# Five-axis CNC router for mould and pattern shops

**Who and why**
- Small pattern, mould and composite shops now turn large work over by hand for each side.
- They need one machine that mills blocks and trims shaped panels in a single set-up.

**Work**
- Workpieces of 2,500 × 1,500 mm, up to 700 mm high and 500 kg
- Wood, tooling board, laminates and light cuts in aluminium
- Top and four sides, with undercuts to 15° past level
- A full turn round the work without unwinding
- Flat sheets held without clamps; shaped panels held clear of the table for edge trimming

**Performance**
- Spindle 14 kW, 24,000 rpm, for the HSK-F63 holders that buyers own
- Eight tools of up to 5 kg each, changed unattended
- Rapids: 25 m/min level, 12 m/min vertical, 90°/s for turning and tilting
- 600 N side force at the tool tip, in any attitude
- Finished work true to 0.2 mm

**Site**
- Dusty indoor workshop; the machine stands in the buyer's guarded cell
- Floor 5.8 m wide and 4.7 m deep, moving parts included; height 5 m
- At most 6 t, without the control cabinet, which stands apart
- 380 V three-phase, 24 kW; air at 6 bar; the buyer's vacuum pump (0.8 bar below atmosphere) and spindle chiller
- Emergency stop to EN 60204-1

**Business**
- 30 machines a year
- Selling price about €160,000, build cost under €95,000
- We are a general machine builder with welding, sheet metal, machining, painting and assembly. Suppliers nearby do castings, forgings, mouldings, stampings, extrusions, printing, gears, heat treatment and large milling.

The designer's answer:

## Reach for five-sided work

X runs across the machine, Y front to back, Z up. C turns the head and A tilts it. From the tilt axis to the tip is 140 mm of spindle, 76 mm of holder and 56 mm of cutter: 272 mm. To trim an edge with the tool level, the tilt axis must stand that far outside the table. X therefore needs 2,500 + 544 = 3,044 mm and Y 2,044 mm. I take 3,200 and 2,130 mm between the buffers; the limit switches leave 3,120 and 2,050 mm of that.

The table top is 595 mm above the floor. Level, the tool gets no lower than 180 mm above it, and at 15° past level no lower than 250 mm. Panels for edge trimming must therefore be raised, and blocks to be milled down to the foot stand on 270 mm of packing. With 1,100 mm of Z travel, an upright tip runs from 92 mm below the table top to 1,008 mm above, so a 700 mm block on its packing passes with 38 mm to spare. With 950 mm of travel it would stand 112 mm too high.

With the tool level, the ram's cover stands 272 − 195 = 77 mm clear of such a block, and the Z rails on its back 272 − 222.5 = 49.5 mm. The balance cylinders' lugs and the lower Z switch dog reach further out, so they sit high enough on the ram to stay above the block: at the bottom of Z, the dog still clears its top by 10 mm.

## Fixed bridge, moving table

A travelling gantry saves floor, but it moves about 3 t of beam, columns and head. A loaded table is about 1.4 t and needs one drive in the middle. The table moves.

Its long side lies along the beam. Turned the other way, the table would sweep 2,500 + 3,044 = 5,544 mm, beyond the 4.7 m of floor.

## A beam that resists twist

Saddle, ram and head weigh about 6.7 kN. Taken at the tool's axis, 625 mm before the beam's centre line, that is a torque of 4.2 kN m. The beam is a closed box of 450 × 630 mm in 9.53 mm plate, with five ribs. As a plain box it sags 0.016 mm over the 3,040 mm opening. Its twist moves the lowest tool tip about 0.055 mm. Plate of 25.4 mm would be stiffer, but adds about 1.06 t over 4.2 m and breaks the 6 t limit.

Three size 35 rails carry the saddle, two on the face and one on top. The ram is a 254 × 304.8 × 7.94 mm tube. At full reach the tip is 1,907 mm below the lower guide blocks, and 600 N bends the tube alone by 0.07 mm.

## Three linear drives

**Y** has a 50 mm ball screw of 20 mm lead. The need is 1,250 rpm. With a root of about 44 mm and one end merely supported, 2.41 m of screw whirls at about 1,440 rpm; 80 % of that is too slow. Fixed at both ends it whirls at about 2,100 rpm, so I run it at 1,500 rpm, or 30 m/min. The motor's 18.6 N m gives 2π × 18.6 / 0.02 × 0.9 = 5.3 kN, enough for about 1.7 m/s² with a full load, since the screw and rotor must be spun up too.

**X** would need about 3.6 m of such a screw, good for only 15 m/min. A module 2 rack does not whirl. An 11.5 N m motor, a 10:1 gearbox and a 63.66 mm pinion give 3.6 kN before losses. Slots in the motor plate set the mesh.

**Z** has a 40 × 10 mm screw and a braked 11.5 N m motor, for about 6.5 kN. Ram, head and tool weigh 4.3 kN. Two 63 mm air cylinders lift 2 × 2,803 mm² × 0.6 MPa = 3.4 kN of that. If the air fails, the motor needs only about 6.8 N m to hold the ram. The cylinders stand beside the ram. Above the raised ram they would reach 4.52 + 1.37 = 5.9 m, through the height limit.

## One arm for the head

A fork would be about 524 mm wide at the tool. One arm and the open side of the spindle take 331 mm, and the spindle comes off sideways.

C and A each use a 2.39 N m motor, a 30:48 belt and a hollow 100:1 strain-wave reducer. After losses that gives about 270 N m. The cut needs 600 N × 0.272 m = 163 N m. The arm has no room for a longer, braked motor, so a 5 N m brake sits on each reducer's input, where it also holds if the belt breaks.

The arm is sand cast in A356. Milling it from solid would start from a 325 × 250 × 480 mm block of about 105 kg. One pattern serves every machine. Its hood, the belt guard and the sensor box are printed in PA12, since 30 a year would not pay for moulds.

## Holding sheets and raised panels

Four phenolic panels with a 50 mm groove grid form four vacuum zones for flat work. For trimming, eight pods on four extruded bars raise the part 367 mm. Each pod holds up to 19,100 mm² × 0.08 MPa = 1.5 kN. At an assumed friction of 0.3, two pods resist about 900 N sideways. Each pod has its own shut-off and vent valve.

## Tools outside the travel

An eight-place disc waits beside the right column. An air cylinder pushes it 400 mm inward, which brings a holder to X = 1,505 mm, inside the saddle's travel. Acetal forks grip the holders by their V groove.

## A frame without large castings

The cost aim rules out patterns for a 3.7 m base at 30 a year. Base, columns, beam, table and ram are welded from stock tube and plate and stress relieved. Only the seats of rails, guide blocks, rack, screw supports, nut, motors, head and frame joints are then milled. Their stock is 3.4 to 5.1 mm thicker than the finished seat. Each X and Y rail, and one of the two Z rails, lies against a milled shoulder. Large milling goes to a supplier. Sheet covers and trays are laser cut, then bent or rolled. Rails, screws, reducers, motors and the spindle are bought.

## Leads and hoses

Leads enter by six connectors on the left column and run inside the columns, the beam and the left tie. One chain serves the saddle, one the ram and two the table. The spindle's leads pass through both hollow reducers. A twists them 120° over 0.9 m, or 133° per metre, within the 180° of robot cable.

## Assembly and service

- Level the base, stand and tie the columns, then fit the Y rails, screw and table.
- Bolt and dowel the beam on, then fit its rails and rack.
- Build ram and saddle on the bench and hang them on the blocks.
- Add the head, then the spindle, covers, magazine, chains and work holding.

The spindle docks on one plug. It comes off after the sensor box and four M6 screws.

## Check against the brief

- **Table and load:** size met, 2,500 × 1,500 mm. For 500 kg, the sag of the 12.7 mm deck between its bearers must be worked out.
- **Height of work:** met, 1,008 mm under the raised tip for 700 mm work.
- **Five sides:** met on 270 mm of packing, where 700 mm work leaves 1,008 − 970 = 38 mm under the raised tip. Straight on the table, a level tool cannot reach the lowest 180 mm. In Y, a level tip stands only 3 mm clear of the largest work before the limit switch trips. Longer tools use up both margins, so buyers must name their longest and the travels follow. The packing isn't in the model yet and must be drawn.
- **Holding sheets and panels:** four zones and eight pods are there; their grip is to be tested.
- **Undercut and turn:** the angles are met, 30° past level and 426°. At 15° past level the tip gets no lower than 250 mm above the table, so work with undercuts below that needs the 270 mm packing too.
- **Spindle and tools:** met, 14 kW, 24,000 rpm, HSK-F63, eight places. Sag of the disc with eight 5 kg tools is to be tested.
- **Rapids:** met, 30 and 15 m/min, 110°/s, where 25, 12 and 90 are asked.
- **Side force:** met for the head drives, about 990 N less a share for the head's own weight, which has 270 − 163 = 107 N m. Full spindle torque of 11 N m, at an assumed 12,000 rpm, on a 16 mm cutter makes 1,375 N, so heavy cuts must be limited; trial cuts in each material are still to come.
- **0.2 mm accuracy:** to be tested. Beam twist, ram bending and the reducers all add up. Beam twist under the weight of saddle, ram and head, and ram bending at 600 N, take 0.055 + 0.07 = 0.125 mm; the reducers' wind-up must be worked out and finishing forces limited to suit.
- **Floor and height:** met, about 5.07 × 4.11 m and 4.52 m over all travel, within 5.8 × 4.7 m and 5 m.
- **Mass:** met by estimate, 5.12 t of 6 t.
- **Supply:** not shown yet, even with the controller's power cap. At an assumed efficiency of 85 %, 14 kW of spindle and 8.4 kW of axis motors would draw 22.4 / 0.85 = 26.4 kW together, so the controller slows the axes to keep all motors within 20 kW. They then draw 20 / 0.85 = 23.5 kW, and the 24 V supply about 0.3 kW. That makes 23.8 of 24 kW on a guess, so the cap must be reset from the makers' efficiencies; the draw with losses is to be tested.
- **Emergency stop:** category 1, to be tested. At 15 kN peak the loaded table, with its screw and rotor, needs about 26 mm to stop, plus the delay. Its switch trips 40 mm before the buffer. The Z switches trip only just before the ram meets its buffers, so Z relies on the controller's limit until the lower switch moves down and the upper one up by its stopping distance, as they must.
- **Cost:** not costed; the parts must be priced against €95,000. The welded frame, bought drives and printed covers serve it.

Three weak spots remain. C and A still miss their hard stops, which the model doesn't have, and rely on the controller. An overrun could tear the 380 V leads beside the water hoses, so each needs a hard stop before release; C's must trail along, as a fixed one would end its travel within a turn. Still to be worked out are the room for the stops, as both flanges run only 2 mm from housing and arm, and buffers that spare the reducers the blow of the geared motors. The X and Z rails have wipers but no bellows, and rack, Z screw and parked holders lie open too, so their life in dust is to be tested and covers are to be drawn. At the right end of X, a level tool would come within 2 mm of a parked holder, and the arm's hood, whose corners reach 274 mm from the C axis, would touch it even with the tool upright. The controller therefore stops the saddle at X = 1,530 mm. That keeps both about 70 mm away; the work needs only 1,522 mm, and a tool change 1,505 mm. Should the controller fail, the buffer comes too late, so it and its switch must move 30 mm inward.

design.py (build123d, millimetres) builds the pieces and their assembly, and ends with product, the parts list, where each made piece names the folder of its shop programs. Part 1 of 6:

FILE: design.py
"""MA-1525 five-axis router: fixed bridge, moving table, one-armed head, eight-place tool disc."""

import functools
import itertools
import math
import re
from collections import namedtuple

from build123d import *


# ---------------------------------------------------------------- stock and standard sizes
SKIN, SHEET, HEAVY_SHEET = 1.52, 2.28, 3.04
T5, T6, T8, T10, T13, T16, T19, T25, T32 = 4.76, 6.35, 7.94, 9.53, 12.7, 15.88, 19.05, 25.4, 31.75  # inch plate
T19_GROUND, T25_GROUND = 18.7, 25
FACED = 22  # inch plate, milled flat when its frame is welded and stress relieved
PITCH = {3: 0.5, 4: 0.7, 5: 0.8, 6: 1, 8: 1.25, 10: 1.5, 12: 1.75, 16: 2, 24: 3}
CLEARANCE = {3: 3.4, 4: 4.5, 5: 5.5, 6: 6.6, 8: 9, 10: 11, 12: 13.5, 16: 17.5}
COUNTERBORE = {3: 6.5, 4: 8.5, 5: 9.5, 6: 11, 8: 15, 10: 18, 12: 20.5, 16: 26}
CAP_HEAD = {3: (5.5, 2.5), 4: (7, 3), 5: (8.5, 4), 6: (10, 5), 8: (13, 6), 10: (16, 8), 12: (18, 10), 16: (24, 14)}
BUTTON_HEAD = {5: (9.5, 2.75, 3), 6: (10.5, 3.3, 4), 8: (14, 4.4, 5)}
HEXAGON = {5: (8, 3.5, 4.7), 10: (16, 6.4, 8.4), 24: (36, 15, 21.5)}  # across flats, head, nut
WASHER, WASHER_T = {6: (6.4, 12), 8: (8.4, 16)}, 1.6
TAG_T, TAG_BARREL, LOCK_WASHER_T = 1, (8, 12, 24), 0.7  # earth lugs: the barrel's diameter and its ends
PLAY, TIGHT, RUBBER_TIGHT, LEAD_IN, VENT = 0.05, 0.04, 0.35, 0.5, 6.6
LEAD_WAY, WIDE_WAY, BUSH_WALL, BUSH_RIM = 18, 70, 1.5, 3  # holes for leads, and their bushes

Tube = namedtuple("Tube", "w h wall")
Guide = namedtuple("Guide", "w h pitch screw sink height block_w body_w flange steel length bolt_w bolt_l bolt")
Servo = namedtuple("Servo", "frame length flange pilot pilot_h pcd screw shaft shaft_l plug")
BallScrew = namedtuple("BallScrew", "d lead journal end nut nut_l flange flange_t flats pcd screw")
Support = namedtuple("Support", "w h centre shoulder length bolt_w bolt_l screw sink")
AirCylinder = namedtuple("AirCylinder", "bore side stroke dead rod bolt screw pilot")
Chain = namedtuple("Chain", "w h link")

GUIDE = Guide(34, 29, 80, 8, 12, 48, 100, 70, 18, 80, 112, 82, 62, 10)  # ISO 12090 size 35, flanged block
MINI_GUIDE = Guide(20, 17.5, 60, 5, 8.5, 30, 63, 42, 10, 50, 77, 53, 40, 5)  # size 20
PAD_W, PAD_H = 63.5, 15.5  # flat bar under each rail, milled and ground after welding
PAD_STOCK, BACK_STOCK, RUNNER_STOCK = 20.637, T19, 28.575  # 3.5 to 5 mm come off each seat; beside a rail the stock stays standing as a datum
Y_PAD_L, X_PAD_L, RACK_PAD_L = 720, 880, 375  # the pads are butted from lengths within the mill's travel
Y_SERVO = Servo(180, 160, 18, 114.3, 3, 200, 12, 35, 76, 36)  # 2.9 kW
X_SERVO = Servo(130, 171, 12, 110, 6, 145, 8, 24, 58, 30)  # 1.8 kW
Z_SERVO = X_SERVO._replace(length=207)  # with brake
HEAD_SERVO = Servo(120, 87, 10, 110, 3.5, 145, 8, 19, 35, 14)  # flat 750 W; the brake is on the reducer
Y_SCREW = BallScrew(50, 20, 40, 32, 75, 130, 110, 18, 85, 93, 10)  # DIN 69051 nut
Z_SCREW = BallScrew(40, 10, 30, 24, 63, 93, 93, 16, 70, 78, 8)
BK40 = Support(160, 110, 60, 90, 61, 130, 33, 16, 17.5)
BK30 = Support(128, 89, 51, 78, 45, 102, 23, 12, 13)
BF30 = BK30._replace(length=32, bolt_l=0)
BALANCER = AirCylinder(63, 75, 1250, 121, 20, 56.5, 8, 45)  # ISO 15552
PUSHER = AirCylinder(40, 54, 400, 105, 16, 38, 6, 35)
TABLE_CHAIN, BEAM_CHAIN = Chain(150, 76, 91), Chain(100, 50, 67)
CLAMP_SLIT, CLAMP_SEAT, CLAMP_THREAD = 1.5, 8, 15  # hubs of the couplings
CHAIN_WALL, END_LINK_L, END_LINK_FLOOR, LINK_PIN_D, LINK_PIN_IN = 1.5, 50, 4, 14, 12

# ---------------------------------------------------------------- pose and travel
X_POSE, X_HALF = 195, 1600  # saddle from the middle of the beam
Y_POSE, Y_HALF = -670, 1065  # middle of the table from the beam's face; it runs as far to each side of the tool
Z_UP, Z_DOWN = 450, 650
C_POSE, C_HALF = -21, 213
A_POSE, A_HALF = -23, 120
TOOL_Y = -400
OVERRUN = 40  # a limit switch trips this far before its buffer; the loaded table stops from a rapid in 32

# ---------------------------------------------------------------- base
BASE_MID, RAIL_X = -290, 760
SIDE, SIDE_L, SIDE_Z = Tube(203.2, 127, 9.525), 3700, 240
SIDE_TOP, SIDE_IN, SIDE_OUT = SIDE_Z + SIDE.h, RAIL_X - SIDE.w / 2, RAIL_X + SIDE.w / 2
Y_RAIL_L, Y_RAIL_Z = 3600, SIDE_TOP + PAD_H
FOOT_L, FOOT_PITCH, FOOT_REACH, FOOT_TOE, FOOT_BEND = 390, 695, 300, 20, 10
FOOT_Y = [BASE_MID + k * FOOT_PITCH for k in range(-2, 3)]
SOLE_Z, SOLE_RIM, LEVEL_X = 35, 8, 247
FOOT_Z = SOLE_Z + T25
LEVEL_PAD_D, LEVEL_PAD_H, LEVEL_SEAT = 88, 14, 12
CROSS, CROSS_Z, CROSS_END = Tube(177.8, 177.8, 7.938), 174, 1301
CROSS_Y = [BASE_MID - CROSS_END, *FOOT_Y[1:4], BASE_MID + CROSS_END]
CROSS_TOP, CROSS_FACE = CROSS_Z + CROSS.h / 2, CROSS_END + CROSS.w / 2
SEAT_W, SEAT_FRONT, SEAT_BACK, Y_SUPPORT = 200, 35, 110, 1235  # pads under the screw's supports
Y_SCREW_Z = CROSS_TOP + FACED + BK40.centre
Y_PLATE_W, Y_PLATE_UP, Y_PLATE_DOWN = 260, 100, 200
Y_MOTOR_Y = BASE_MID + CROSS_FACE + FACED
Y_SCREW_END, Y_COUPLING, LOCK_NUT = 1328, (82, 90), 17
COVER_W, COVER_LOW, COVER_TOP, COVER_L = 280, 180, 424, 235
COVER_SCREWS = [(x, 198) for x in (-120, 0, 120)]
END_TOP = 450
END_SCREWS = [(x, z) for x in (-70, 70) for z in (-35, 35)]
BELLOWS_W, BELLOWS_H, BELLOWS_Z, PLEAT, PLEATS, CLOTH = 200, 79, SIDE_TOP + 2, 14, 30, 1
FRAME_SCREWS = [(-88, 20), (-88, 67), (0, 67), (88, 67), (88, 20)]
SCREW_BELLOWS_W, SCREW_BELLOWS_H, SCREW_BELLOWS_Z = 240, 110, 308
TRACK_X, TRACK_Z, TRACK_LIP = (102, 129), SCREW_BELLOWS_Z - 1, 14  # tracks under the screw's bellows
STOP_W, STOP_H, STOP_L, STOP_AXIS, STOP_SCREWS = 50.8, 50.8, 90, 30, (28, 68)
BUFFER_D, BUFFER_L, BUFFER_STUD, Y_STOP_Z = 40, 34, 12, 305
SWITCH_W, SWITCH_Y, SWITCH_SEAT = 18, (-9, 27), 15  # from the middle of its sensing face
SWITCH_SCREWS, SWITCH_OFF, SWITCH_LEAD = [(-5.25, 19), (5.25, 19)], 47, 60
TRAY_X, TRAY_W, TRAY_Z, TRAY_WALL, TRAY_TAB = 1015, 166, 125, 65, 230
TRAY_Y = (-1900, -300)
TRAY_ARM_L, TRAY_ARM_H = 280, 50
Y_CHAIN_FIXED, Y_CHAIN_LOOP, Y_CHAIN_SHELF = -620, -2114, 403
MANIFOLD, MANIFOLD_Y, MANIFOLD_SCREWS = (120, 70, 56), -370, (-52, 52)
TIE, TIE_Y, TIE_Z, TIE_FLANGE_W = Tube(152.4, 203.2, 7.938), 76, 245, 250
TIE_SCREWS = [(y, z) for y in (-103, 103) for z in (-70, 70)]
TIE_WAY_Z, TIE_SHIM = -50, HEAVY_SHEET

# ---------------------------------------------------------------- table
TABLE_L, TABLE_W, TABLE_RIM = 2500, 1500, 10
FRAME_L, FRAME_W = TABLE_L - 2 * TABLE_RIM, TABLE_W - 2 * TABLE_RIM
EDGE, BEARER = Tube(101.6, 101.6, 6.35), Tube(152.4, 101.6, 6.35)
Y_BLOCK_Y, RUNNER_W, RUNNER_L, NUT_PAD_L = (-460, 0, 460), 114.3, 120, 90  # a runner over each block
RUNNER_END = Y_BLOCK_Y[-1] + RUNNER_L / 2
RUNNER_Z = Y_RAIL_Z + GUIDE.height
FRAME_Z = RUNNER_Z + T25_GROUND
DECK_Z = FRAME_Z + EDGE.h
PANEL_Z = DECK_Z + T13
TABLE_TOP = PANEL_Z + T25
KEY_WAY = 18  # hole that lets a screw and its key through
STRIKER_IN, STRIKER_LOW, STRIKER_GAP, STRIKER_ARCH, STRIKER_WEB = 165, 280, 72, 416, (30, 300)
DATUM, DATUM_X, DATUM_Z = (95, 82), (-450, 150, 750), 525
SCREW_PLATE_Y, SCREW_GAP = 80, 70
CARRIAGE_Y = BASE_MID - TOOL_Y  # blocks and nut lie this far behind the table's middle
GRID, GROOVE_W, GROOVE_H = 50, 6.4, 6.4
PANEL_L, PANEL_W = TABLE_L / 2, TABLE_W / 2
PANEL_SCREWS = [(x, y) for x in (-500, 0, 500) for y in (-250, 250)]
PANEL_SINK, PANEL_SINK_D, FIXTURE_Y, PORT_X, PORT_D, PORT_DISH = 12, 18, 575, 350, 18, 66
TAIL_STUD, PORT_RING, STOPPER_L, STOPPER_SQUEEZE = 10, (17, 3.5), 12, 0.12
HANGER_W, HANGER_TOP, HANGER_SHELF, HANGER_WINDOW = 170, 550, 75, (100, 32)
HANGER_SCREWS = [(x, z) for x in (-68, 68) for z in (492, 532)]
BAR_X, BAR_Y, BAR_L = (-950, -300, 250, 900), 95, 1550
BAR_W, BAR_H, BAR_LIP, BAR_WAIST, BAR_BELLY, BAR_PLUG = 110, 64, 7, 32, 51, 6
BAR_ROOM = [(7, -16), (20, -27), (27, -24), (45, 0), (27, 24), (20, 27), (7, 16)]
BAR_FOOT, BAR_SCREW_X, BAR_FOOT_SCREWS, BAR_FOOT_SINK = (190, 63.5), 75, (-16, 16), 7
BAR_Z = TABLE_TOP + T13
POD_Y, POD_Z = (-480, 760), BAR_Z + BAR_H
NIPPLE = (6, 5, 8, 12, 3.5)  # thread, stud, flats, length, bore
BAR_INLET, BAR_PORT_X, BAR_PORT_DEPTH, STATIONS = GRID / 2, 23.5, 10, 5  # one room of each bar carries the pods' vacuum
POD_FOOT_D, POD_FOOT_H, POD_D, POD_WALL, POD_L, POD_SPIGOT = 215, 18, 171.45, 6.35, 250, 6
POD_CAP_D, POD_CAP_H, POD_CAP_SINK, POD_CAP_SPIGOT, POD_PLAY, POD_VENT_R, POD_GASKET = 182, 22, 26, 22, 0.8, 30, (156, 176, 4, 6)
FOOT_GASKET, FOOT_RECESS = (76, 96, 2, 3), 98  # bore, outside, seat and free height
POD_SCREW, POD_PORT_Z, POD_PORT_ANGLE = 68, 135, (-60, 150, -35, 170, -55, 160, 190, 140)
FOOT_PORT, VALVE_BARB = (15, 26), 24  # a tube leads from the foot's one port to the pod's valve
JAW_L, JAW_TOE, JAW_HEEL, JAW_BACK, JAW_T = 165, 47, 76, 85.1, 11
JAW_FENCE, JAW_FENCE_H = BAR_W / 2 + 0.5, 5
BLANK, BLANK_AT = (100, 100, 435), (-145, 170)

# ---------------------------------------------------------------- columns and beam
BEAM_L, BEAM_W, BEAM_H, BEAM_Z, BEAM_BEND, BEAM_SEAM = 4200, 450, 630, 2065, 26, 3
BEAM_TOP, HALF_L = BEAM_Z + BEAM_H, BEAM_L / 2 - T10
COLUMN_W, COLUMN_D, COLUMN_BEND = 580, 350, 14
COLUMN_X, COLUMN_Y = (BEAM_L - COLUMN_W) / 2, COLUMN_D / 2
SHOE, SHOE_Z = (850, 920), 16
COLUMN_Z, COLUMN_TOP = SHOE_Z + T32, BEAM_Z - FACED
FLARE, FLARE_Z, HAUNCH, HAUNCH_Z = 240, (280, 830), 195, (1685, 1990)
HAUNCH_HOLES, HAUNCH_HOLE_D, HAUNCH_HOLE_DOWN = (-110, 0, 110), 22, 70
CAP_L = 790
SHOE_SCREWS = [(x, y) for x in (-370, 370) for y in (-340, 340)]
COLUMN_RIB_Z, RIB_RIM, RIB_CORNER, EARTH_X = (900, 1280, 1660), 75, 50, 240
HATCH, HATCH_Z = (210, 320), 1490
HATCH_SCREWS = [(y, HATCH_Z + z) for y in (-130, 130) for z in (-150, 0, 150)]
BEAM_SCREWS = [(x, y) for x in (-420, -210, 120, 230) for y in (-5, 125)]  # from the column's middle
BEAM_DOWELS, RISER_WAY = [(-330, -100), (200, -100)], (-50, 0, 130)
BEAM_SCREW, BEAM_DOWEL, BEAM_KEY_WAY = 16, 12, 30
BEAM_RIB_X = (-1280, -640, 0, 640, 1280)
BEAM_HATCH_X, BEAM_HATCH, BEAM_HATCH_RIM = 1700, (360, 300), 30
BEAM_WINDOW = (-300, 270, 160, 250)  # x, y, length, width
X_RAIL_L, X_RAIL_Z, TOP_RAIL_Y = 2080, (2155, 2605), 85
X_MIDDLE_PAD_L = 2 * X_RAIL_L - 4 * X_PAD_L
RACK, RACK_Z, RACK_L, RACK_PITCH, RACK_SINK = 24, 2436, 4125, 125, 7  # module 2, 24 x 24
RACK_LINE, PINION_D, PINION_W = RACK_Z - 11, 63.66, 24  # 30 helical teeth
X_STOP_Z = 2245
TROUGH_X, TROUGH_Y, TROUGH_H = (-180, 2060), (142, 402), 40
TROUGH_SCREWS = [(x, 272) for x in (100, 800, 1450, 1990)]
X_CHAIN_Y, Z_CHAIN_Y, CHAIN_FIXED, X_CHAIN_LOOP, Z_CHAIN_CORNER = 205, 339, -100, 1390, 1885
CHAIN_Z, CHAIN_R = BEAM_TOP + SHEET, 130
AIR_UNIT_X, TANK_X, AIR_Z, AIR_SCREWS, AIR_WAY_X = -1080, -340, 2380, (-110, 110), -880
TANK_D, TANK_L, TANK_AXIS, TANK_NECK, VALVE_STUD = 280, 760, 155, 12, 10  # 40 l: the 6.2 l that the ram sweeps raise 6 bar to 7.5 at most
TANK_SCREWS, TANK_MOUTH = [(x, z) for x in (-200, 200) for z in (-165, 165)], (0, TANK_D / 2 + TANK_NECK, TANK_AXIS)
PANEL = (310, 350)  # connector panel
SOCKETS = [(y, 1582) for y in (-72, -24, 24, 72)] + [(y, 1462) for y in (-72, -24)]
SPINDLE_SOCKET, XY_SOCKET, Z_SOCKET, HEAD_SOCKET, ENCODER_SOCKET, IO_SOCKET = range(len(SOCKETS))
SOCKET_CUT, SOCKET_BOLTS = (35, 86), (32, 103)
UNIONS, STOP_BUTTON, PANEL_EARTH = [(y, 1425) for y in (20, 50, 80)], (68, 1480), (18, 1495)
BOARD, BOARD_SCREWS, BOARD_Z, SPACER_L = (150, 52, 1.6), [(x, y) for x in (-70, 70) for y in (-21, 21)], 1364, 10
CHANNELS, CHANNEL_PITCH, CHANNEL_Y, OUTLET_Y, PLUG_H = 8, 15, -10, 18, 5

# ---------------------------------------------------------------- saddle
SADDLE_W, SADDLE_Z, SADDLE_CORNER = 720, (2060, 2945), 6
SADDLE_BACK = -PAD_H - GUIDE.height
SADDLE_FRONT = SADDLE_BACK - T25_GROUND
X_BLOCK_X = 296
TOP_BLOCK_Z = BEAM_TOP + PAD_H + GUIDE.height
ANGLE_STOCK, ANGLE_SKIM, ANGLE_L = (203.2, 101.6, T25), 3, 114  # both seats are milled square
ANGLE = [side - ANGLE_SKIM for side in ANGLE_STOCK]
ANGLE_SCREWS = [(x, z) for x in (-27, 27) for z in (37, 83)]
X_DRIVE_X, X_DRIVE_Z = -335, RACK_LINE - PINION_D / 2 - 0.2
X_PLATE = (140, 210)
X_PLATE_SCREWS, SLOT = [(x, z) for x in (-5, 45) for z in (-85, 85)], 6
GEARBOX_NOSE, GEARBOX_NOSE_L, GEARBOX_L, GEARBOX_PCD, GEARBOX_SHAFT, GEARBOX_SINK = 100, 58, 82, 135, 32, 8.5
X_PLATE_FRONT = SADDLE_FRONT - T16
Z_RAIL_X, Z_BLOCK_Z, RISER = 130, (2410, 2860), (101.6, 70, 570)
RAM_BACK = SADDLE_FRONT - RISER[1] - GUIDE.height
Z_SCREW_Y = RAM_BACK + BK30.centre
HOUSING_W, HOUSING_L, Z_NUT_Z = 127, 75, 2850  # ball nut housings
HOUSING_SCREWS = [(x, y) for x in (-41, 41) for y in (-24, 24)]
Z_SWITCH_X, Z_SWITCH_Z = -55, (2685, 2894)  # the lower dog stays above packed work, and under the screw's support
BALANCER_X, BALANCER_Y, BALANCER_OUT, SHELF_EAR, SHELF_BACK = 238, -180, 525, 42, 265
SHELF_SCREWS = [(x, SADDLE_BACK - T25_GROUND / 2) for x in (-330, -270, -210, 210, 270, 330)]
SHELF_TOP = SADDLE_Z[1] + T19
PUMP, PUMP_AT, PUMP_SCREWS = (110, 110, 270), (275, 30), (-70, 70)

# ---------------------------------------------------------------- ram
RAM, RAM_TOP, RAM_WINDOW, RAM_BEND = Tube(254, 304.8, 7.938), 3960, 240, 12
COVER_R, COVER_Z, SKIRT_Z = 195, (1915, 4005), (1800, 1914)
RAM_W = 2 * (COVER_R - SKIN)
RAM_REAR = RAM_BACK - TOOL_Y  # rail face from the C axis
RAM_MID = RAM_REAR - PAD_H - RAM.h / 2
Z_RAIL_L, Z_RAIL_MID, BACK_Z = 1800, 2800, (1900, 3703)
BACK_SHOULDER = -Z_RAIL_X - GUIDE.w / 2
RING_D, RING_L = 62, 40  # buffers on the screw
Z_UPPER = Z_NUT_Z + Z_SCREW.flange_t + Z_DOWN + RING_L
Z_LOWER = Z_NUT_Z + Z_SCREW.flange_t - Z_SCREW.nut_l - Z_UP - RING_L
Z_MOTOR_Z, Z_SCREW_END, Z_COUPLING, Z_PLATE = BACK_Z[1] + FACED, 3655, (65, 80), (160, 140)
DOG_Z = (Z_SWITCH_Z[0] - Z_UP, Z_SWITCH_Z[1] + Z_DOWN)
COVER_SCREW_Z, COVER_SCREW_ANGLE, SKIRT_SCREW_Y = (2000, 2520, 3060, 3600), 35, 100
COVER_HOLE = (67, 2260, 25)  # degrees from the front, height, diameter
LUG_Z, LUG_H, LUG_Y, LUG_REACH, LUG_SCREWS = 2265, 125, (-232, -156), 72, (55, 82, 109)
JOINT_D, JOINT_L, DOG_OUT = 32, 85, 90
RAM_WAY, LID_WAY = (224, -85, 169), (-15, 0, 170, 210)
HEAD_SCREWS = [(x, y) for x in (-150, 150) for y in (-80, 80)] + [(-60, -157), (60, -157)]
HEAD_DOWELS = [(-165, 0), (165, 0)]
BOOM_X, BOOM_Y, BOOM_H, BOOM_TIP = (88, 188), (60, 800), 50, 245
BOOM_SCREWS, BOOM_GUSSET = [(x, y) for x in (115, 161) for y in (85, 150)], (125, 55)
PLUG_BOX_X, PLUG_BOX_Y, PLUG_BOX_H, PLUG_BOX_WAY = (82, 186), (-48, 56), 92, 62
PLUG_BOX_SCREWS = [(x, PLUG_BOX_Y[0] - 10) for x in (100, 150)]
RAM_BOARD_Z, RAM_BOARD_WAY = 3700, (3620, 25)

# ---------------------------------------------------------------- head (x along the A axis, origin where A cuts C)
PIVOT_Z, CROWN_TOP, CROWN_LOW = 1425, 355, 265
ARM_R, ARM_IN, ARM_RIM, ARM_WALL, ARM_FLOOR, CROWN_WALL, ARM_DRAFT = 125, 83, 200, 12, 8, 18, 1
ARM_FILLET, THROAT_R, LEDGE_D, BOSS_FLARE = 8, 14, 22, 5
HOOD_L, HOOD_WALL, HOOD_SLOPE, HOOD_SEAT = 56, 3, 26, 8
HOOD_SCREWS = [(s * 119, z) for s in (-1, 1) for z in (20, 160, 300)] + [(0, -119)]
HOOD_BOSS = (150, 6)
REDUCER_D, REDUCER_L, REDUCER_BORE, REDUCER_PCD = 170, 56, 46, 158  # strain wave unit, size 40
OUTPUT_D, OUTPUT_PCD, INPUT_D, INPUT_END, INPUT_PCD = 124, 100, 64, 70, 55
POCKET_L, WEB, WEB_HOLE, BOSS_D, RUN_GAP = 65, 12, 90, 196, 2
HUB_D, HUB_H, HUB_PILOT, HUB_SINK, SEAL_L, SPIGOT_H = 140, 15, 4, 9, 12, 4
BRAKE_D, BRAKE_L, BRAKE_BORE, BRAKE_PCD, BRAKE_PLUG = 130, 26, 76, 118, 8  # hollow spring-applied brake on each reducer's input
BRAKE_DISC_D, BRAKE_DISC_Z, BRAKE_HUB = 104, (1, 3.5), 7
SLEEVE_D, SLEEVE_BORE, SLEEVE_L, SLEEVE_COLLAR = 44, 38, 133, (70, 3)
GRIP_D, GRIP_L, GRIP_PCD, HEAD_LEADS = 40, 20, 24, (14, 8, 8, 6, 5, 6, 8, 6)  # the first lead runs in the middle
A_FLANGE_D, A_FLANGE_T, A_SPIGOT = 214, 12, 50
C_FLANGE_D, C_FLANGE_T, C_SPIGOT = 330, 18, 70
CROWN_R, CROWN_SCREW_COUNT = 102, 6
A_FLANGE_SCREWS, A_DOWEL = [(y, z) for y in (-76, 76) for z in (-60, 60)], (42, 68)
C_HOUSING_D, C_HOUSING_T, C_BARREL_D = 376, 24, 210
C_FLANGE_Z = PIVOT_Z + CROWN_TOP
C_MOUTH = C_FLANGE_Z + C_FLANGE_T + RUN_GAP
RAM_Z = C_MOUTH + POCKET_L + WEB
BELT_PITCH, BIG_TEETH, SMALL_TEETH, PITCH_DEPTH = 5, 48, 30, 0.57  # HTD 5M
BIG_R, SMALL_R = (z * BELT_PITCH / (2 * math.pi) - PITCH_DEPTH for z in (BIG_TEETH, SMALL_TEETH))
TOOTH_W, TOOTH_H, BELT_W, BELT_T, PULLEY_L, PULLEY_FACE, PULLEY_RIM, PULLEY_PILOT = 3.2, 2.2, 15, 1.6, 47, 18, 82, 3
PULLEY_Z, PULLEY_SINK_D, PULLEY_SINK = INPUT_END + BRAKE_HUB, 65, 5.5  # its screws' heads lie under its face
BELT_Z = PULLEY_Z + PULLEY_L - PULLEY_FACE / 2  # from the reducer's output face
C_CENTRES, A_CENTRES = 96.4, 202  # belts of 390 and 600
HEAD_PLATE, HEAD_PLATE_SCREWS = (220, 126), [(x, y) for x in (-98, 98) for y in (-35, 35)]
PULLEY_OUT, SET_SCREW_L = 22.5, 10  # middle of the belt from the motor's flange
POST_D = 19.05
POST_L = BELT_Z + PULLEY_OUT - T10 - REDUCER_L - WEB
A_OUTPUT = ARM_IN + POCKET_L - REDUCER_L
A_MOTOR_X = A_OUTPUT + BELT_Z - PULLEY_OUT
GUARD_R, GUARD_H, GUARD_SKIRT, GUARD_WALL, GUARD_GAP = (90, 38), 63.5, 27.5, 2.5, 1.5  # parts the A belt from the leads
SPINDLE_W, SPINDLE_CORNER, SPINDLE_D, SPINDLE_SEAT, SPINDLE_Z = 138, 177.8, 120, 95, (-100, 115)
SPINDLE_FLANGE, NOSE_D, SPINDLE_FACE, SPINDLE_SCREW = 12, 95, -140, 52
EAR_D, EAR_L, EAR_T = 215.9, 140, 8  # the housing is screwed on by its ears, from the open side
DOCK_D, DOCK_DEEP, DOCK_SHANK, DOCK_KEY = 44, 8, 10, (6, 2)  # the spindle's one plug
HSK_FLANGE, HSK_TAPER, HSK_L, HSK_GAUGE = 63, 38, 25, 76  # DIN 69893 HSK-F63
HSK_ROOT, HSK_GROOVE_Z, HSK_GROOVE_W, HSK_FLANK = 55, 18, 3.75, 30  # its V groove: root, middle from the gauge face, width at the root, flanks in degrees
CUTTER_D, CUTTER_OUT = 16, 56
SENSOR_BOX, SENSOR_WINDOW = (108, 64, 186), (25, 50)
BOX_SCREWS = [(x, z) for x in (-44, 44) for z in (-62, 62)]

# ---------------------------------------------------------------- magazine
DISC_X, DISC_D, TOOL_R, PLACES, DISC_Z = 2130, 350, 225, 8, 960
BRACKET, BRACKET_Z, GUSSET_Y, GUSSET_TOP, GUSSET_WAY = (320, 540), 1140, (100, 250), 1670, (110, 290)
CARRIER, CARRIER_X, CARRIER_Y, CARRIER_Z = Tube(203.2, 152.4, 4.763), 2300, (-480, 290), 1148
SLIDE_PAD, SLIDE_BLOCK_X, SLIDE_RAIL_Y, SLIDE_RAIL_L = (184, 152), 55, 42, 600
SLIDE_X, SLIDE_W, SLIDE_EAR = (2065, 2830), 150, (2205, 2270, -235)
SLIDE_END, SLIDE_END_SCREWS = (T25, SLIDE_W - 20, T32), (-42, 42)
SLIDE_TOP = CARRIER_Z - T19_GROUND - MINI_GUIDE.height
PUSHER_Y, PUSHER_Z, PUSHER_X, PUSHER_LUG_W, PUSHER_NOSE = -268, 1117, 2292, 70, 30
ROD_BLOCK, ROD_BLOCK_SCREWS = (25.4, 57.15, 34.925), (-19, 19)
INDEXER_WAY, INDEXER_SCREW, INDEXER_PILOT, INDEXER_PCD = 92, 44, 30, 50
FORK_W, FORK_T, FORK_IN, FORK_OUT, FORK_SCREW_Y = 84, T19, 135, 250, 20
FORK_SCREW_R, FINGER_ROOT, FINGER_W, FINGER_SLOT = 157, 172, 7.5, 4
FORK_WRAP, FORK_PRELOAD, FORK_LAND, FORK_MOUTH_R = 25, 0.4, 3.3, 36  # the lips reach so many degrees past the holder's middle
STORED = (180, 225)  # places that hold a tool, in degrees

UP, DOWN, RIGHT, LEFT, BACK, FRONT = (0, 0, 1), (0, 0, -1), (1, 0, 0), (-1, 0, 0), (0, 1, 0), (0, -1, 0)
BOTH = (-1, 1)
CUT = Mode.SUBTRACT
STAND, HANG = (Align.CENTER, Align.CENTER, Align.MIN), (Align.CENTER, Align.CENTER, Align.MAX)


# ---------------------------------------------------------------- patterns and features
def span(size, middle=0):
    return middle - size / 2, middle + size / 2


def row(length, pitch):
    """Even steps about the middle of a length."""
    count = round(length / pitch)
    return [(k - (count - 1) / 2) * pitch for k in range(count)]


def polar(r, angle):
    return r * math.cos(math.radians(angle)), r * math.sin(math.radians(angle))


def ring(pcd, count, start=0):
    return [polar(pcd / 2, start + 360 * k / count) for k in range(count)]


def corners(w, h):
    return sorted({(x, y) for x in span(w) for y in span(h)})


def at_x(x, points):
    return [(x, y, z) for y, z in points]


def at_y(y, points):
    return [(x, y, z) for x, z in points]


def at_z(z, points):
    return [(x, y, z) for x, y in points]


def shifted(points, du, dv):
    return [(u + du, v + dv) for u, v in points]


def facing(way, points):
    """A place at each point, its z along the way."""
    return [Location(Plane(point, z_dir=way)) for point in points]


def block(x, y, z, mode=Mode.ADD):
    with Locations((min(x), min(y), min(z))):
        Box(abs(x[1] - x[0]), abs(y[1] - y[0]), abs(z[1] - z[0]), align=Align.MIN, mode=mode)


def boss(way, points, d, height):
    with Locations(*facing(way, points)):
        Cylinder(d / 2, height, align=STAND)


def drill(way, points, d, depth):
    """Holes into a face that looks along the way."""
    with Locations(*facing(way, points)):
        Cylinder(d / 2, depth, align=HANG, mode=CUT)


def tap(way, points, m, depth):
    """Blind threads, drilled three pitches deeper."""
    drill(way, points, m, depth)
    drill(way, points, round(m - PITCH[m] + 0.01, 1), depth + 3 * PITCH[m])


def clear(way, points, m, depth, sink=0):
    """Clearance holes for screws, counterbored if the head sinks."""
    drill(way, points, CLEARANCE[m], depth)
    if sink:
        drill(way, points, COUNTERBORE[m], sink)


def seat(way, point, d, depth):
    """A bore that fits, with its lead-in."""
    drill(way, [point], d, depth)
    with Locations(*facing(way, [point])):
        Cone(d / 2 - LEAD_IN, d / 2 + LEAD_IN, 2 * LEAD_IN, align=HANG, mode=CUT)


def outline(plane, points, radius=0):
    with BuildSketch(plane) as sketch:
        Polygon(*(points if sum(a[0] * b[1] - a[1] * b[0] for a, b in zip(points, [*points[1:], points[0]])) > 0 else points[::-1]), align=None)
        if radius:
            fillet(sketch.vertices(), radius)
    return sketch.sketch


def oblong(plane, w, h, radius, middle=(0, 0)):
    with BuildSketch(plane) as sketch, Locations(middle):
        RectangleRounded(w, h, radius) if radius else Rectangle(w, h)
    return sketch.sketch


def symmetric(half):
    """A whole outline from its right half."""
    return [*half, *[(-x, y) for x, y in half[::-1] if x]]


def turned(*profile, mode=Mode.ADD):
    """A body of revolution about z, from (radius, height) corners."""
    revolve(outline(Plane.XZ, profile), Axis.Z, mode=mode)


def hollow_section(plane, tube):
    with BuildSketch(plane) as sketch:
        RectangleRounded(tube.w, tube.h, 2 * tube.wall)
        RectangleRounded(tube.w - 2 * tube.wall, tube.h - 2 * tube.wall, tube.wall, mode=CUT)
    return sketch.sketch


def folded(plane, line, t, r):
    """The section of a bent sheet: the metal lies left of the line, and r is the inside radius."""
    near = [Vector(point) for point in line]
    left = [Vector(a.Y - b.Y, b.X - a.X).normalized() for a, b in zip(near, near[1:])]
    far = [p + (a + b) * (t / (1 + a.dot(b))) for p, a, b in zip(near, [left[0], *left], [*left, left[-1]])]
    inward = [a.cross(b).Z > 0 for a, b in zip(left, left[1:])]
    with BuildSketch(plane) as sketch:
        with BuildLine():
            FilletPolyline(*near, radius=[r + t * turn for turn in inward])
            FilletPolyline(*far, radius=[r + t * (not turn) for turn in inward])
            Line(near[0], far[0])
            Line(near[-1], far[-1])
        make_face()
    return sketch.sketch


def round_nose(plane, r, back, taper=0):
    """A D: round toward -y about the origin, its sides running to y = back."""
    x, y = polar(r, -taper)
    wide = x + (back - y) * math.tan(math.radians(taper))
    with BuildSketch(plane) as sketch:
        with BuildLine():
            ThreePointArc((-x, y), (0, -r), (x, y))
            Polyline((x, y), (wide, back), (-wide, back), (-x, y))
        make_face()
    return sketch.sketch


# ---------------------------------------------------------------- base
def block_holes(g):
    return corners(g.bolt_w, g.bolt_l)


def flange_holes(servo):
    return ring(servo.pcd, 4, 45)


def support_holes(s):
    return corners(s.bolt_w, s.bolt_l)


def nut_holes(screw):
    return [polar(screw.pcd / 2, side + angle) for side in (0, 180) for angle in (-45, -15, 15, 45)]


def end_link_holes(chain):
    return [(x, END_LINK_L / 2) for x in span(chain.w - 40)]


Y_STOP = Y_HALF + RUNNER_END + T10 + BUFFER_L
Y_SWITCH = Y_HALF + Y_BLOCK_Y[-1] + GUIDE.steel / 2 - OVERRUN
X_STOP = X_HALF + SADDLE_W / 2 + BUFFER_L
X_SWITCH = X_HALF + X_BLOCK_X + GUIDE.steel / 2 - OVERRUN


def make_side_beam():
    with BuildPart() as beam:
        extrude(hollow_section(Plane.XZ, SIDE), SIDE_L / 2, both=True)
        drill(LEFT, [(-SIDE.w / 2, s * (Y_STOP + y), Y_STOP_Z - SIDE_Z - SIDE.h / 2) for s in BOTH for y in STOP_SCREWS], 8, SIDE.wall)
        drill(UP, [(-SWITCH_OFF, s * (Y_SWITCH + SWITCH_LEAD), SIDE.h / 2) for s in BOTH], LEAD_WAY, SIDE.wall)  # switch leads
        drill(DOWN, [(-SWITCH_OFF, s * (TIE_Y - BASE_MID), -SIDE.h / 2) for s in BOTH], LEAD_WAY, SIDE.wall)
    return beam.part


def make_side_cap():
    with BuildPart() as cap:
        extrude(oblong(Plane.XZ, SIDE.w - 2 * SIDE.wall - 0.2, SIDE.h - 2 * SIDE.wall - 0.2, SIDE.wall), -T10)
        drill(FRONT, at_y(0, END_SCREWS), 6, T10)
    return cap.part


def seat_pad(length, w, holes, m):
    with BuildPart() as pad:
        Box(w, length, PAD_H, align=STAND)
        drill(UP, [(0, y, PAD_H) for y in holes], m, PAD_H)
    return pad.part


def rail_pad(length):
    """The rail is pressed against the shoulder as its screws are tightened."""
    with BuildPart() as pad:
        add(seat_pad(length, PAD_W, row(length, GUIDE.pitch), GUIDE.screw))
        block((-PAD_W / 2, -GUIDE.w / 2), span(length), (PAD_H, PAD_STOCK))
    return pad.part


def make_y_rail_pad():
    return rail_pad(Y_PAD_L)


def make_foot():
    high = SIDE_Z - FOOT_Z
    with BuildPart() as foot:
        extrude(folded(Plane.XY, [(FOOT_REACH, FOOT_L / 2), (0, FOOT_L / 2), (0, -FOOT_L / 2), (FOOT_REACH, -FOOT_L / 2)], T8, FOOT_BEND), high, dir=UP)
        extrude(outline(Plane.XZ, [(FOOT_REACH, FOOT_TOE), (FOOT_REACH, high), (SIDE.w, high)]), FOOT_L, both=True, mode=CUT)
    return foot.part


def make_sole():
    with BuildPart() as sole:
        extrude(oblong(Plane.XY, FOOT_REACH, FOOT_L + 2 * SOLE_RIM, SOLE_RIM, (FOOT_REACH / 2, 0)), T25)
        drill(UP, [(LEVEL_X, 0, T25)], 24, T25)
    return sole.part


def make_levelling_pad():
    r = LEVEL_PAD_D / 2
    with BuildPart() as pad:
        turned((0, 0), (r - 1, 0), (r, 1), (r, LEVEL_PAD_H - 5), (r - 5, LEVEL_PAD_H), (12.5, LEVEL_PAD_H), (12.5, LEVEL_SEAT), (0, LEVEL_SEAT))
    return pad.part


def make_cross_member():
    with BuildPart() as member:
        extrude(hollow_section(Plane.YZ, CROSS), SIDE_IN, both=True)
        drill(DOWN, [(0, 0, -CROSS.h / 2)], VENT, CROSS.wall)
    return member.part


def make_front_member():
    with BuildPart() as member:
        add(make_cross_member())
        drill(FRONT, at_y(-CROSS.w / 2, shifted(COVER_SCREWS, 0, -CROSS_Z)), 6, CROSS.wall)
    return member.part


def make_support_pad():
    with BuildPart() as pad:
        extrude(oblong(Plane.XY, SEAT_W, SEAT_FRONT + SEAT_BACK, 10, (0, (SEAT_BACK - SEAT_FRONT) / 2)), FACED)
        drill(UP, at_z(FACED, support_holes(BK40)), BK40.screw, FACED)
    return pad.part


def make_y_motor_plate():
    """Faced and bored on the welded base, in line with the seats of the screw's supports."""
    with BuildPart() as plate:
        extrude(oblong(Plane.XY, Y_PLATE_W, Y_PLATE_UP + Y_PLATE_DOWN, 10, (0, (Y_PLATE_UP - Y_PLATE_DOWN) / 2)), -FACED)
        seat(UP, (0, 0, 0), Y_SERVO.pilot + PLAY, FACED)
        drill(UP, at_z(0, flange_holes(Y_SERVO)), Y_SERVO.screw, FACED)
    return plate.part


def make_bellows_track():
    """The stiffened folds of the screw's bellows slide on its shelf, inside its lip."""
    (inner, outer), shelf = TRACK_X, TRACK_Z - CROSS_TOP
    with BuildPart() as track:
        extrude(folded(Plane.XZ, [(outer, shelf + TRACK_LIP), (outer, shelf), (inner, shelf), (inner, 0)], HEAVY_SHEET, 3), CROSS_FACE - 2 * CROSS.wall, both=True)
    return track.part


def make_screw_cover():
    high = COVER_TOP - COVER_LOW
    with BuildPart() as cover:
        extrude(folded(Plane.YZ, [(COVER_L, high), (-T5, high), (-T5, 0)], T5, 5), COVER_W / 2, both=True)
        clear(FRONT, at_y(-T5, shifted(COVER_SCREWS, 0, -COVER_LOW)), 6, T5)
    return cover.part


def make_end_plate():
    with BuildPart() as plate:
        extrude(oblong(Plane.XZ, SIDE.w, END_TOP - SIDE_Z, 4, (0, (END_TOP - SIDE_Z - SIDE.h) / 2)), HEAVY_SHEET)
        clear(FRONT, at_y(-HEAVY_SHEET, END_SCREWS), 6, HEAVY_SHEET)
        clear(FRONT, at_y(-HEAVY_SHEET, shifted(FRAME_SCREWS, 0, BELLOWS_Z - SIDE_Z - SIDE.h / 2)), 5, HEAVY_SHEET)
    return plate.part


def arch(w, h, band):
    return symmetric([(w / 2 - band, h - band), (w / 2 - band, 0), (w / 2, 0), (w / 2, h)])


def make_bellows_frame():
    with BuildPart() as frame:
        extrude(outline(Plane.XZ, arch(BELLOWS_W, BELLOWS_H, 24)), -T8)
        drill(FRONT, at_y(0, FRAME_SCREWS), 5, T8)
    return frame.part


def make_stop_block():
    """Carries a buffer on the frame; two more behind the saddle meet the beam's buffers."""
    with BuildPart() as stop_block:
        block(span(STOP_W), (0, STOP_L), (0, STOP_H))
        clear(UP, [(0, y, STOP_H) for y in STOP_SCREWS], 8, STOP_H)
        tap(FRONT, [(0, 0, STOP_AXIS)], 8, BUFFER_STUD + 2)
    return stop_block.part


def make_switch_pad():
    """Lifts a limit switch to 2 mm under the flange of a passing guide block."""
    with BuildPart() as pad:
        block(span(T19), SWITCH_Y, (0, T25))
        tap(UP, at_z(T25, SWITCH_SCREWS), 3, 7)
    return pad.part


def make_tray_arm():
    with BuildPart() as arm:
        extrude(outline(Plane.XZ, [(0, 0), (-TRAY_ARM_L, 0), (-TRAY_ARM_L, -TRAY_ARM_H), (-TRAY_W, -TRAY_ARM_H), (0, -20)]), T6 / 2, both=True)
    return arm.part


def chain_tray(hand):
    """The outer wall stands only beside the vacuum valves."""
    half = TRAY_W / 2
    with BuildPart() as tray:
        section = folded(Plane.XZ.offset(-TRAY_Y[0]), [(-half, TRAY_WALL), (-half, -HEAVY_SHEET), (half, -HEAVY_SHEET), (half, TRAY_WALL)], HEAVY_SHEET, 3)
        extrude(section, TRAY_Y[1] - TRAY_Y[0], dir=BACK)
        block((hand * (half - 10), hand * half), (TRAY_Y[0], TRAY_Y[1] - TRAY_TAB), (-HEAVY_SHEET, TRAY_WALL), CUT)
        clear(UP, at_z(0, shifted(end_link_holes(TABLE_CHAIN), 0, Y_CHAIN_FIXED) + [(x, MANIFOLD_Y) for x in MANIFOLD_SCREWS]), 5, HEAVY_SHEET)
    return tray.part


def make_right_tray():
    return chain_tray(1)


def make_left_tray():
    return chain_tray(-1)


TIE_L = COLUMN_X - COLUMN_W / 2 - SIDE_OUT - 4 * T19 - 2 * TIE_SHIM


def make_tie():
    with BuildPart() as tie:
        extrude(hollow_section(Plane.YZ, TIE), TIE_L / 2, both=True)
    return tie.part


def tie_plate(hole, t=T19):
    with BuildPart() as plate:
        extrude(oblong(Plane.YZ, TIE_FLANGE_W, TIE.h + 16, 10), t / 2, both=True)
        drill(RIGHT, at_x(t / 2, TIE_SCREWS), hole, t)
        drill(RIGHT, [(t / 2, 0, TIE_WAY_Z)], WIDE_WAY, t)
    return plate.part


def make_tie_flange():
    return tie_plate(CLEARANCE[16])


def make_tie_pad():
    return tie_plate(16)


def make_tie_shim():
    """Chosen on assembly to fill what welding leaves between tie and pad."""
    return tie_plate(CLEARANCE[16], TIE_SHIM)


# ---------------------------------------------------------------- table
BEARER_L = FRAME_W - 2 * EDGE.w
RUNNER_SCREWS = [hole for y in Y_BLOCK_Y for hole in shifted(block_holes(GUIDE), 0, y)]
PANEL_AT = [Pos(x, -PANEL_W / 2) for x in span(PANEL_L)] + [Pos(x, PANEL_W / 2) * Rot(Z=180) for x in span(PANEL_L)]
DECK_SCREWS = [(x + u, y + v) for x, y in corners(PANEL_L, PANEL_W) for u, v in PANEL_SCREWS]
DECK_PORTS, SPARE_PORTS = (corners(PANEL_L + s * 2 * PORT_X, PANEL_W) for s in (1, -1))
FIXTURE_HOLES = [(x, s * FIXTURE_Y) for s in BOTH for x in row(TABLE_L, GRID)]
BAR_HOLES = [hole for x in BAR_X for hole in [*shifted(corners(2 * BAR_SCREW_X, 2 * FIXTURE_Y), x, 0), (x + BAR_INLET, -FIXTURE_Y)]]


def edge_tube(length):
    """A mitred side of the table's frame; its outer face looks to -y."""
    with BuildPart() as tube:
        extrude(hollow_section(Plane.YZ, EDGE), length / 2, both=True)
        for s in BOTH:
            extrude(outline(Plane.XY, [(s * length / 2, -EDGE.w / 2), (s * length / 2, EDGE.w / 2), (s * (length / 2 - EDGE.w), EDGE.w / 2)]), EDGE.h, both=True, mode=CUT)
        drill(DOWN, [(0, 0, -EDGE.h / 2)], VENT, EDGE.wall)
    return tube.part


def make_table_front():
    with BuildPart() as tube:
        add(edge_tube(FRAME_L))
        drill(FRONT, at_y(-EDGE.w / 2, [hole for s in BOTH for hole in shifted(HANGER_SCREWS, s * TRAY_X, -FRAME_Z - EDGE.h / 2)]), 6, EDGE.wall)
    return tube.part


def make_table_back():
    return edge_tube(FRAME_L)


def make_table_side():
    return edge_tube(FRAME_W)


def bearer(screws):
    with BuildPart() as tube:
        extrude(hollow_section(Plane.XZ, BEARER), BEARER_L / 2, both=True)
        drill(UP, at_z(BEARER.h / 2, shifted(screws, 0, CARRIAGE_Y)), KEY_WAY, BEARER.h)
    return tube.part


def make_rail_bearer():
    with BuildPart() as tube:
        add(bearer(RUNNER_SCREWS))
        drill(RIGHT, [(BEARER.w / 2, -FIXTURE_Y, 0)], LEAD_WAY, BEARER.w)  # for a pod bar's tube
    return tube.part


def make_nut_bearer():
    return bearer(HOUSING_SCREWS)


def runner(length, screws):
    with BuildPart() as pad:
        Box(RUNNER_W, length, T25_GROUND, align=STAND)
        clear(UP, at_z(T25_GROUND, screws), 10, T25_GROUND)
    return pad.part


def make_runner():
    return runner(RUNNER_L, block_holes(GUIDE))


def make_nut_pad():
    return runner(NUT_PAD_L, HOUSING_SCREWS)


def make_striker():
    """Meets the buffer, and carries the moving end of a rail's bellows."""
    half, inner = SIDE.w / 2, -SIDE.w / 2 - 8
    foot = BELLOWS_Z - FRAME_Z
    with BuildPart() as plate:
        extrude(outline(Plane.XZ, [(half, 0), (-STRIKER_IN, 0), (-STRIKER_IN, STRIKER_LOW - FRAME_Z), (inner, STRIKER_LOW - FRAME_Z), (inner, foot), (half, foot)]), T10 / 2, both=True)
        block(span(2 * STRIKER_GAP), span(T10), (foot, STRIKER_ARCH - FRAME_Z), CUT)
    return plate.part


def make_striker_web():
    """Backs a striker, and leads the buffer's blow up into the deck."""
    toe, reach = STRIKER_WEB
    with BuildPart() as web:
        extrude(outline(Plane.YZ, [(0, 0), (toe, 0), (reach, DECK_Z - STRIKER_LOW - toe), (reach, DECK_Z - STRIKER_LOW), (0, DECK_Z - STRIKER_LOW)]), T10 / 2, both=True)
    return web.part


def make_datum_pad():
    with BuildPart() as pad:
        extrude(oblong(Plane.XZ, *DATUM, 2), T5)
    return pad.part


def make_bellows_plate():
    low = SCREW_BELLOWS_Z - FRAME_Z
    with BuildPart() as plate:
        block(span(SCREW_BELLOWS_W + 10), span(T5), (low, 0))
        block(span(SCREW_GAP), span(T5), (low, Y_SCREW_Z - FRAME_Z), CUT)
        drill(BACK, [(0, T5 / 2, Y_SCREW_Z - FRAME_Z)], SCREW_GAP, T5)
    return plate.part


def make_deck():
    with BuildPart() as deck:
        extrude(oblong(Plane.XY, FRAME_L, FRAME_W, 4), T13)
        drill(UP, at_z(T13, shifted(RUNNER_SCREWS, -RAIL_X, CARRIAGE_Y) + shifted(HOUSING_SCREWS, 0, CARRIAGE_Y) + shifted(RUNNER_SCREWS, RAIL_X, CARRIAGE_Y)), KEY_WAY, T13)
        drill(UP, at_z(T13, DECK_SCREWS + FIXTURE_HOLES), 8, T13)
        drill(UP, at_z(T13, DECK_PORTS), 24, T13)
    return deck.part


def make_table_panel():
    """One vacuum zone: gasket cord goes into the grid round the work. Stoppers shut the inner port and every free fixture hole, and its screws are set with sealant."""
    with BuildPart() as panel:
        Box(PANEL_L, PANEL_W, T25, align=STAND)
        with BuildSketch(Plane.XY.offset(T25)):
            with GridLocations(GRID, GRID, round(PANEL_L / GRID) - 1, 1):
                Rectangle(GROOVE_W, PANEL_W)
            with GridLocations(GRID, GRID, 1, round(PANEL_W / GRID) - 1):
                Rectangle(PANEL_L, GROOVE_W)
        extrude(amount=-GROOVE_H, mode=CUT)
        ports = [(s * PORT_X, 0, T25) for s in BOTH]
        drill(UP, ports, PORT_DISH, GROOVE_H)
        drill(UP, ports, PORT_D, T25)
        clear(UP, at_z(T25, PANEL_SCREWS), 8, T25)
        drill(UP, at_z(T25, PANEL_SCREWS), PANEL_SINK_D, PANEL_SINK)
        clear(UP, [(x, PANEL_W / 2 - FIXTURE_Y, T25) for x in row(PANEL_L, GRID)], 8, T25)
    return panel.part


def make_chain_hanger():
    with BuildPart() as hanger:
        extrude(folded(Plane.YZ, [(-HANGER_SHELF, -T5), (0, -T5), (0, HANGER_TOP - Y_CHAIN_SHELF)], T5, 5), HANGER_W / 2, both=True)
        clear(FRONT, at_y(-T5, shifted(HANGER_SCREWS, 0, -Y_CHAIN_SHELF)), 6, T5)
        extrude(oblong(Plane.XZ, *HANGER_WINDOW, 10, (0, TABLE_CHAIN.h / 2)), T5, mode=CUT)
        clear(UP, at_z(0, shifted(end_link_holes(TABLE_CHAIN), 0, -HANGER_SHELF)), 5, T5)
    return hanger.part


def nut_housing(screw, foot, back):
    """The nut's flange lies on z = 0; the foot looks to +y."""
    with BuildPart() as housing:
        block(span(HOUSING_W), (-back, foot), (-HOUSING_L, 0))
        seat(UP, (0, 0, 0), screw.nut + PLAY, HOUSING_L)
        tap(UP, at_z(0, nut_holes(screw)), screw.screw, 22)
        tap(BACK, at_y(foot, shifted(HOUSING_SCREWS, 0, -HOUSING_L / 2)), 10, 23)
    return housing.part


def make_y_nut_housing():
    return nut_housing(Y_SCREW, RUNNER_Z - Y_SCREW_Z, 54)


def make_z_nut_housing():
    return nut_housing(Z_SCREW, SADDLE_FRONT - Z_SCREW_Y, 45)


BAR_SECTION = symmetric([(BAR_W / 2, 0), (BAR_W / 2, BAR_LIP), (BAR_WAIST, BAR_LIP), (BAR_BELLY, BAR_H / 2), (BAR_WAIST, BAR_H - BAR_LIP), (BAR_W / 2, BAR_H - BAR_LIP), (BAR_W / 2, BAR_H)])
BAR_ROOMS = [[(s * x, BAR_H / 2 + z) for x, z in BAR_ROOM] for s in BOTH]

STATION_Y = [POD_Y[0] + k * (POD_Y[1] - POD_Y[0]) / (STATIONS - 1) for k in range(STATIONS)]


def make_pod_bar():
    """A pod goes over one of the ports in its top; the others are stopped."""
    with BuildPart() as bar:
        extrude(outline(Plane.XZ, BAR_SECTION), BAR_L / 2, both=True)
        for room in BAR_ROOMS:
            extrude(outline(Plane.XZ, room), BAR_L / 2, both=True, mode=CUT)
        tap(DOWN, [(0, s * FIXTURE_Y + y - BAR_Y, 0) for s in BOTH for y in BAR_FOOT_SCREWS], 6, 18)
        drill(DOWN, [(BAR_INLET, -FIXTURE_Y - BAR_Y, 0)], 6, BAR_PORT_DEPTH)
        drill(UP, [(BAR_PORT_X, y - BAR_Y, BAR_H) for y in STATION_Y], 6, BAR_PORT_DEPTH)
    return bar.part


def make_bar_plug():
    with BuildPart() as plug:
        extrude(offset(outline(Plane.XY, BAR_ROOM), -0.1, kind=Kind.INTERSECTION, mode=Mode.PRIVATE), BAR_PLUG / 2, both=True)
    return plug.part

def make_bar_foot():
    with BuildPart() as foot:
        Box(*BAR_FOOT, T13, align=STAND)
        clear(DOWN, [(0, y, 0) for y in BAR_FOOT_SCREWS], 6, T13, BAR_FOOT_SINK)
        clear(DOWN, [(s * BAR_SCREW_X, 0, 0) for s in BOTH], 8, T13)
        clear(DOWN, [(BAR_INLET, 0, 0)], 10, T13)
    return foot.part


POD_BORE = POD_D / 2 - POD_WALL


def make_pod_foot():
    """Draws its vacuum from the bar, inside the gasket that lies in its underside."""
    r, spigot, top = POD_FOOT_D / 2, POD_BORE - POD_PLAY, POD_FOOT_H + POD_SPIGOT
    recess, deep = FOOT_RECESS / 2, FOOT_GASKET[2]
    with BuildPart() as foot:
        turned((0, deep), (recess, deep), (recess, 0), (r - 1, 0), (r, 1), (r, POD_FOOT_H - 2), (r - 2, POD_FOOT_H), (spigot, POD_FOOT_H), (spigot, top - 1), (spigot - 1, top), (0, top))
        drill(UP, [(0, 0, top)], 12, top)
        drill(UP, at_z(top, [FOOT_PORT]), 6, top)
        clear(UP, at_z(POD_FOOT_H, corners(2 * POD_SCREW, 2 * POD_SCREW)), 8, POD_FOOT_H)
    return foot.part


def make_pod_tube():
    with BuildPart() as tube:
        turned((POD_BORE, 0), (POD_D / 2, 0), (POD_D / 2, POD_L), (POD_BORE, POD_L))
        drill(RIGHT, [(POD_D / 2, 0, POD_PORT_Z)], 10, 2 * POD_WALL)
    return tube.part


def make_pod_cap():
    """The gasket lies in the rebate round the rim; a thick boss takes the tie screw."""
    r, spigot, inner, deep = POD_CAP_D / 2, POD_BORE - POD_PLAY, POD_GASKET[0] / 2, POD_GASKET[2]
    with BuildPart() as cap:
        turned((0, -POD_CAP_SPIGOT), (spigot - 1, -POD_CAP_SPIGOT), (spigot, 1 - POD_CAP_SPIGOT), (spigot, 0), (r - 1, 0), (r, 1), (r, POD_CAP_H - deep - 1), (r - 1, POD_CAP_H - deep),
               (inner, POD_CAP_H - deep), (inner, POD_CAP_H), (0, POD_CAP_H))
        clear(UP, [(0, 0, POD_CAP_H)], 12, POD_CAP_H + POD_CAP_SPIGOT, POD_CAP_SINK)
        drill(UP, at_z(POD_CAP_H, ring(2 * POD_VENT_R, 4)), VENT, POD_CAP_H + POD_CAP_SPIGOT)
    return cap.part


def make_pod_jaw():
    """Its toe grips under the bar's lip, its fence centres the pod on the bar, its heel bears on the pod's foot."""
    with BuildPart() as jaw:
        block((JAW_TOE, JAW_BACK), span(JAW_L), (-BAR_LIP - JAW_T, -BAR_LIP))
        block((JAW_FENCE, JAW_BACK), span(JAW_L), (-BAR_LIP, JAW_FENCE_H - BAR_LIP))
        block((JAW_HEEL, JAW_BACK), span(JAW_L), (-BAR_LIP, 0))
        drill(UP, [(POD_SCREW, s * POD_SCREW, JAW_FENCE_H - BAR_LIP) for s in BOTH], 8, JAW_T + JAW_FENCE_H)
    return jaw.part


# ---------------------------------------------------------------- columns (origin under the middle; the haunch points to -x)
def column_face(hand):
    near, far = hand * COLUMN_D / 2, hand * (COLUMN_D / 2 + FLARE)
    line = [(far, COLUMN_Z), (far, FLARE_Z[0]), (near, FLARE_Z[1]), (near, COLUMN_TOP)]
    inner = -COLUMN_W / 2
    with BuildPart() as face:
        extrude(folded(Plane.YZ.offset(inner - HAUNCH), line[::hand], T10, COLUMN_BEND), COLUMN_W + HAUNCH, dir=RIGHT)
        extrude(outline(Plane.XZ, [(inner, 0), (inner, HAUNCH_Z[0]), (inner - HAUNCH, HAUNCH_Z[1]), (inner - HAUNCH, 0)]), COLUMN_D + FLARE, both=True, mode=CUT)
    return face.part


def make_column_front():
    return column_face(-1)


def make_column_back():
    return column_face(1)


def column_flank():
    """What lies between the two faces, seen from the side."""
    near, drop = COLUMN_D / 2 - T10, T10 * math.tan(math.atan2(FLARE, FLARE_Z[1] - FLARE_Z[0]) / 2)
    return symmetric([(near + FLARE, COLUMN_Z), (near + FLARE, FLARE_Z[0] - drop - 4), (near + FLARE - 2, FLARE_Z[0] - drop + 4.6), (near, FLARE_Z[1] - drop), (near, COLUMN_TOP)])


def make_column_outer():
    with BuildPart() as wall:
        extrude(outline(Plane.YZ.offset(COLUMN_W / 2), column_flank()), -T10)
        extrude(oblong(Plane.YZ.offset(COLUMN_W / 2), *HATCH, 20, (0, HATCH_Z)), -T10, mode=CUT)
        drill(RIGHT, at_x(COLUMN_W / 2, HATCH_SCREWS), 8, T10)
    return wall.part


def make_column_inner():
    inner = -COLUMN_W / 2
    slope = Vector(HAUNCH, 0, HAUNCH_Z[0] - HAUNCH_Z[1]).normalized()
    with BuildPart() as wall:
        extrude(folded(Plane.XZ, [(inner - HAUNCH, COLUMN_TOP), (inner - HAUNCH, HAUNCH_Z[1]), (inner, HAUNCH_Z[0]), (inner, COLUMN_Z)], T10, COLUMN_BEND), COLUMN_D + FLARE, both=True)
        extrude(outline(Plane.YZ, column_flank()), COLUMN_W, both=True, mode=Mode.INTERSECT)
        drill((slope.Z, 0, -slope.X), [Vector(inner - HAUNCH, y, HAUNCH_Z[1]) + slope * HAUNCH_HOLE_DOWN for y in HAUNCH_HOLES], HAUNCH_HOLE_D, T10)
        drill(LEFT, [(inner, s * (TIE_Y - COLUMN_Y), TIE_Z + TIE_WAY_Z) for s in BOTH], WIDE_WAY, T10)
    return wall.part


def make_column_rib():
    w, d = COLUMN_W - 2 * T10, COLUMN_D - 2 * T10
    with BuildPart() as rib:
        with BuildSketch() as sketch:
            Rectangle(w, d)
            chamfer(sketch.vertices(), 15)
            RectangleRounded(w - 2 * RIB_RIM, d - 2 * RIB_RIM, RIB_CORNER, mode=CUT)
        extrude(amount=T10)
        drill(UP, [(EARTH_X, 0, T10)], 6, T10)
    return rib.part


def make_column_shoe():
    with BuildPart() as shoe:
        extrude(oblong(Plane.XY, *SHOE, 10), T32)
        drill(UP, at_z(T32, SHOE_SCREWS), 24, T32)
    return shoe.part
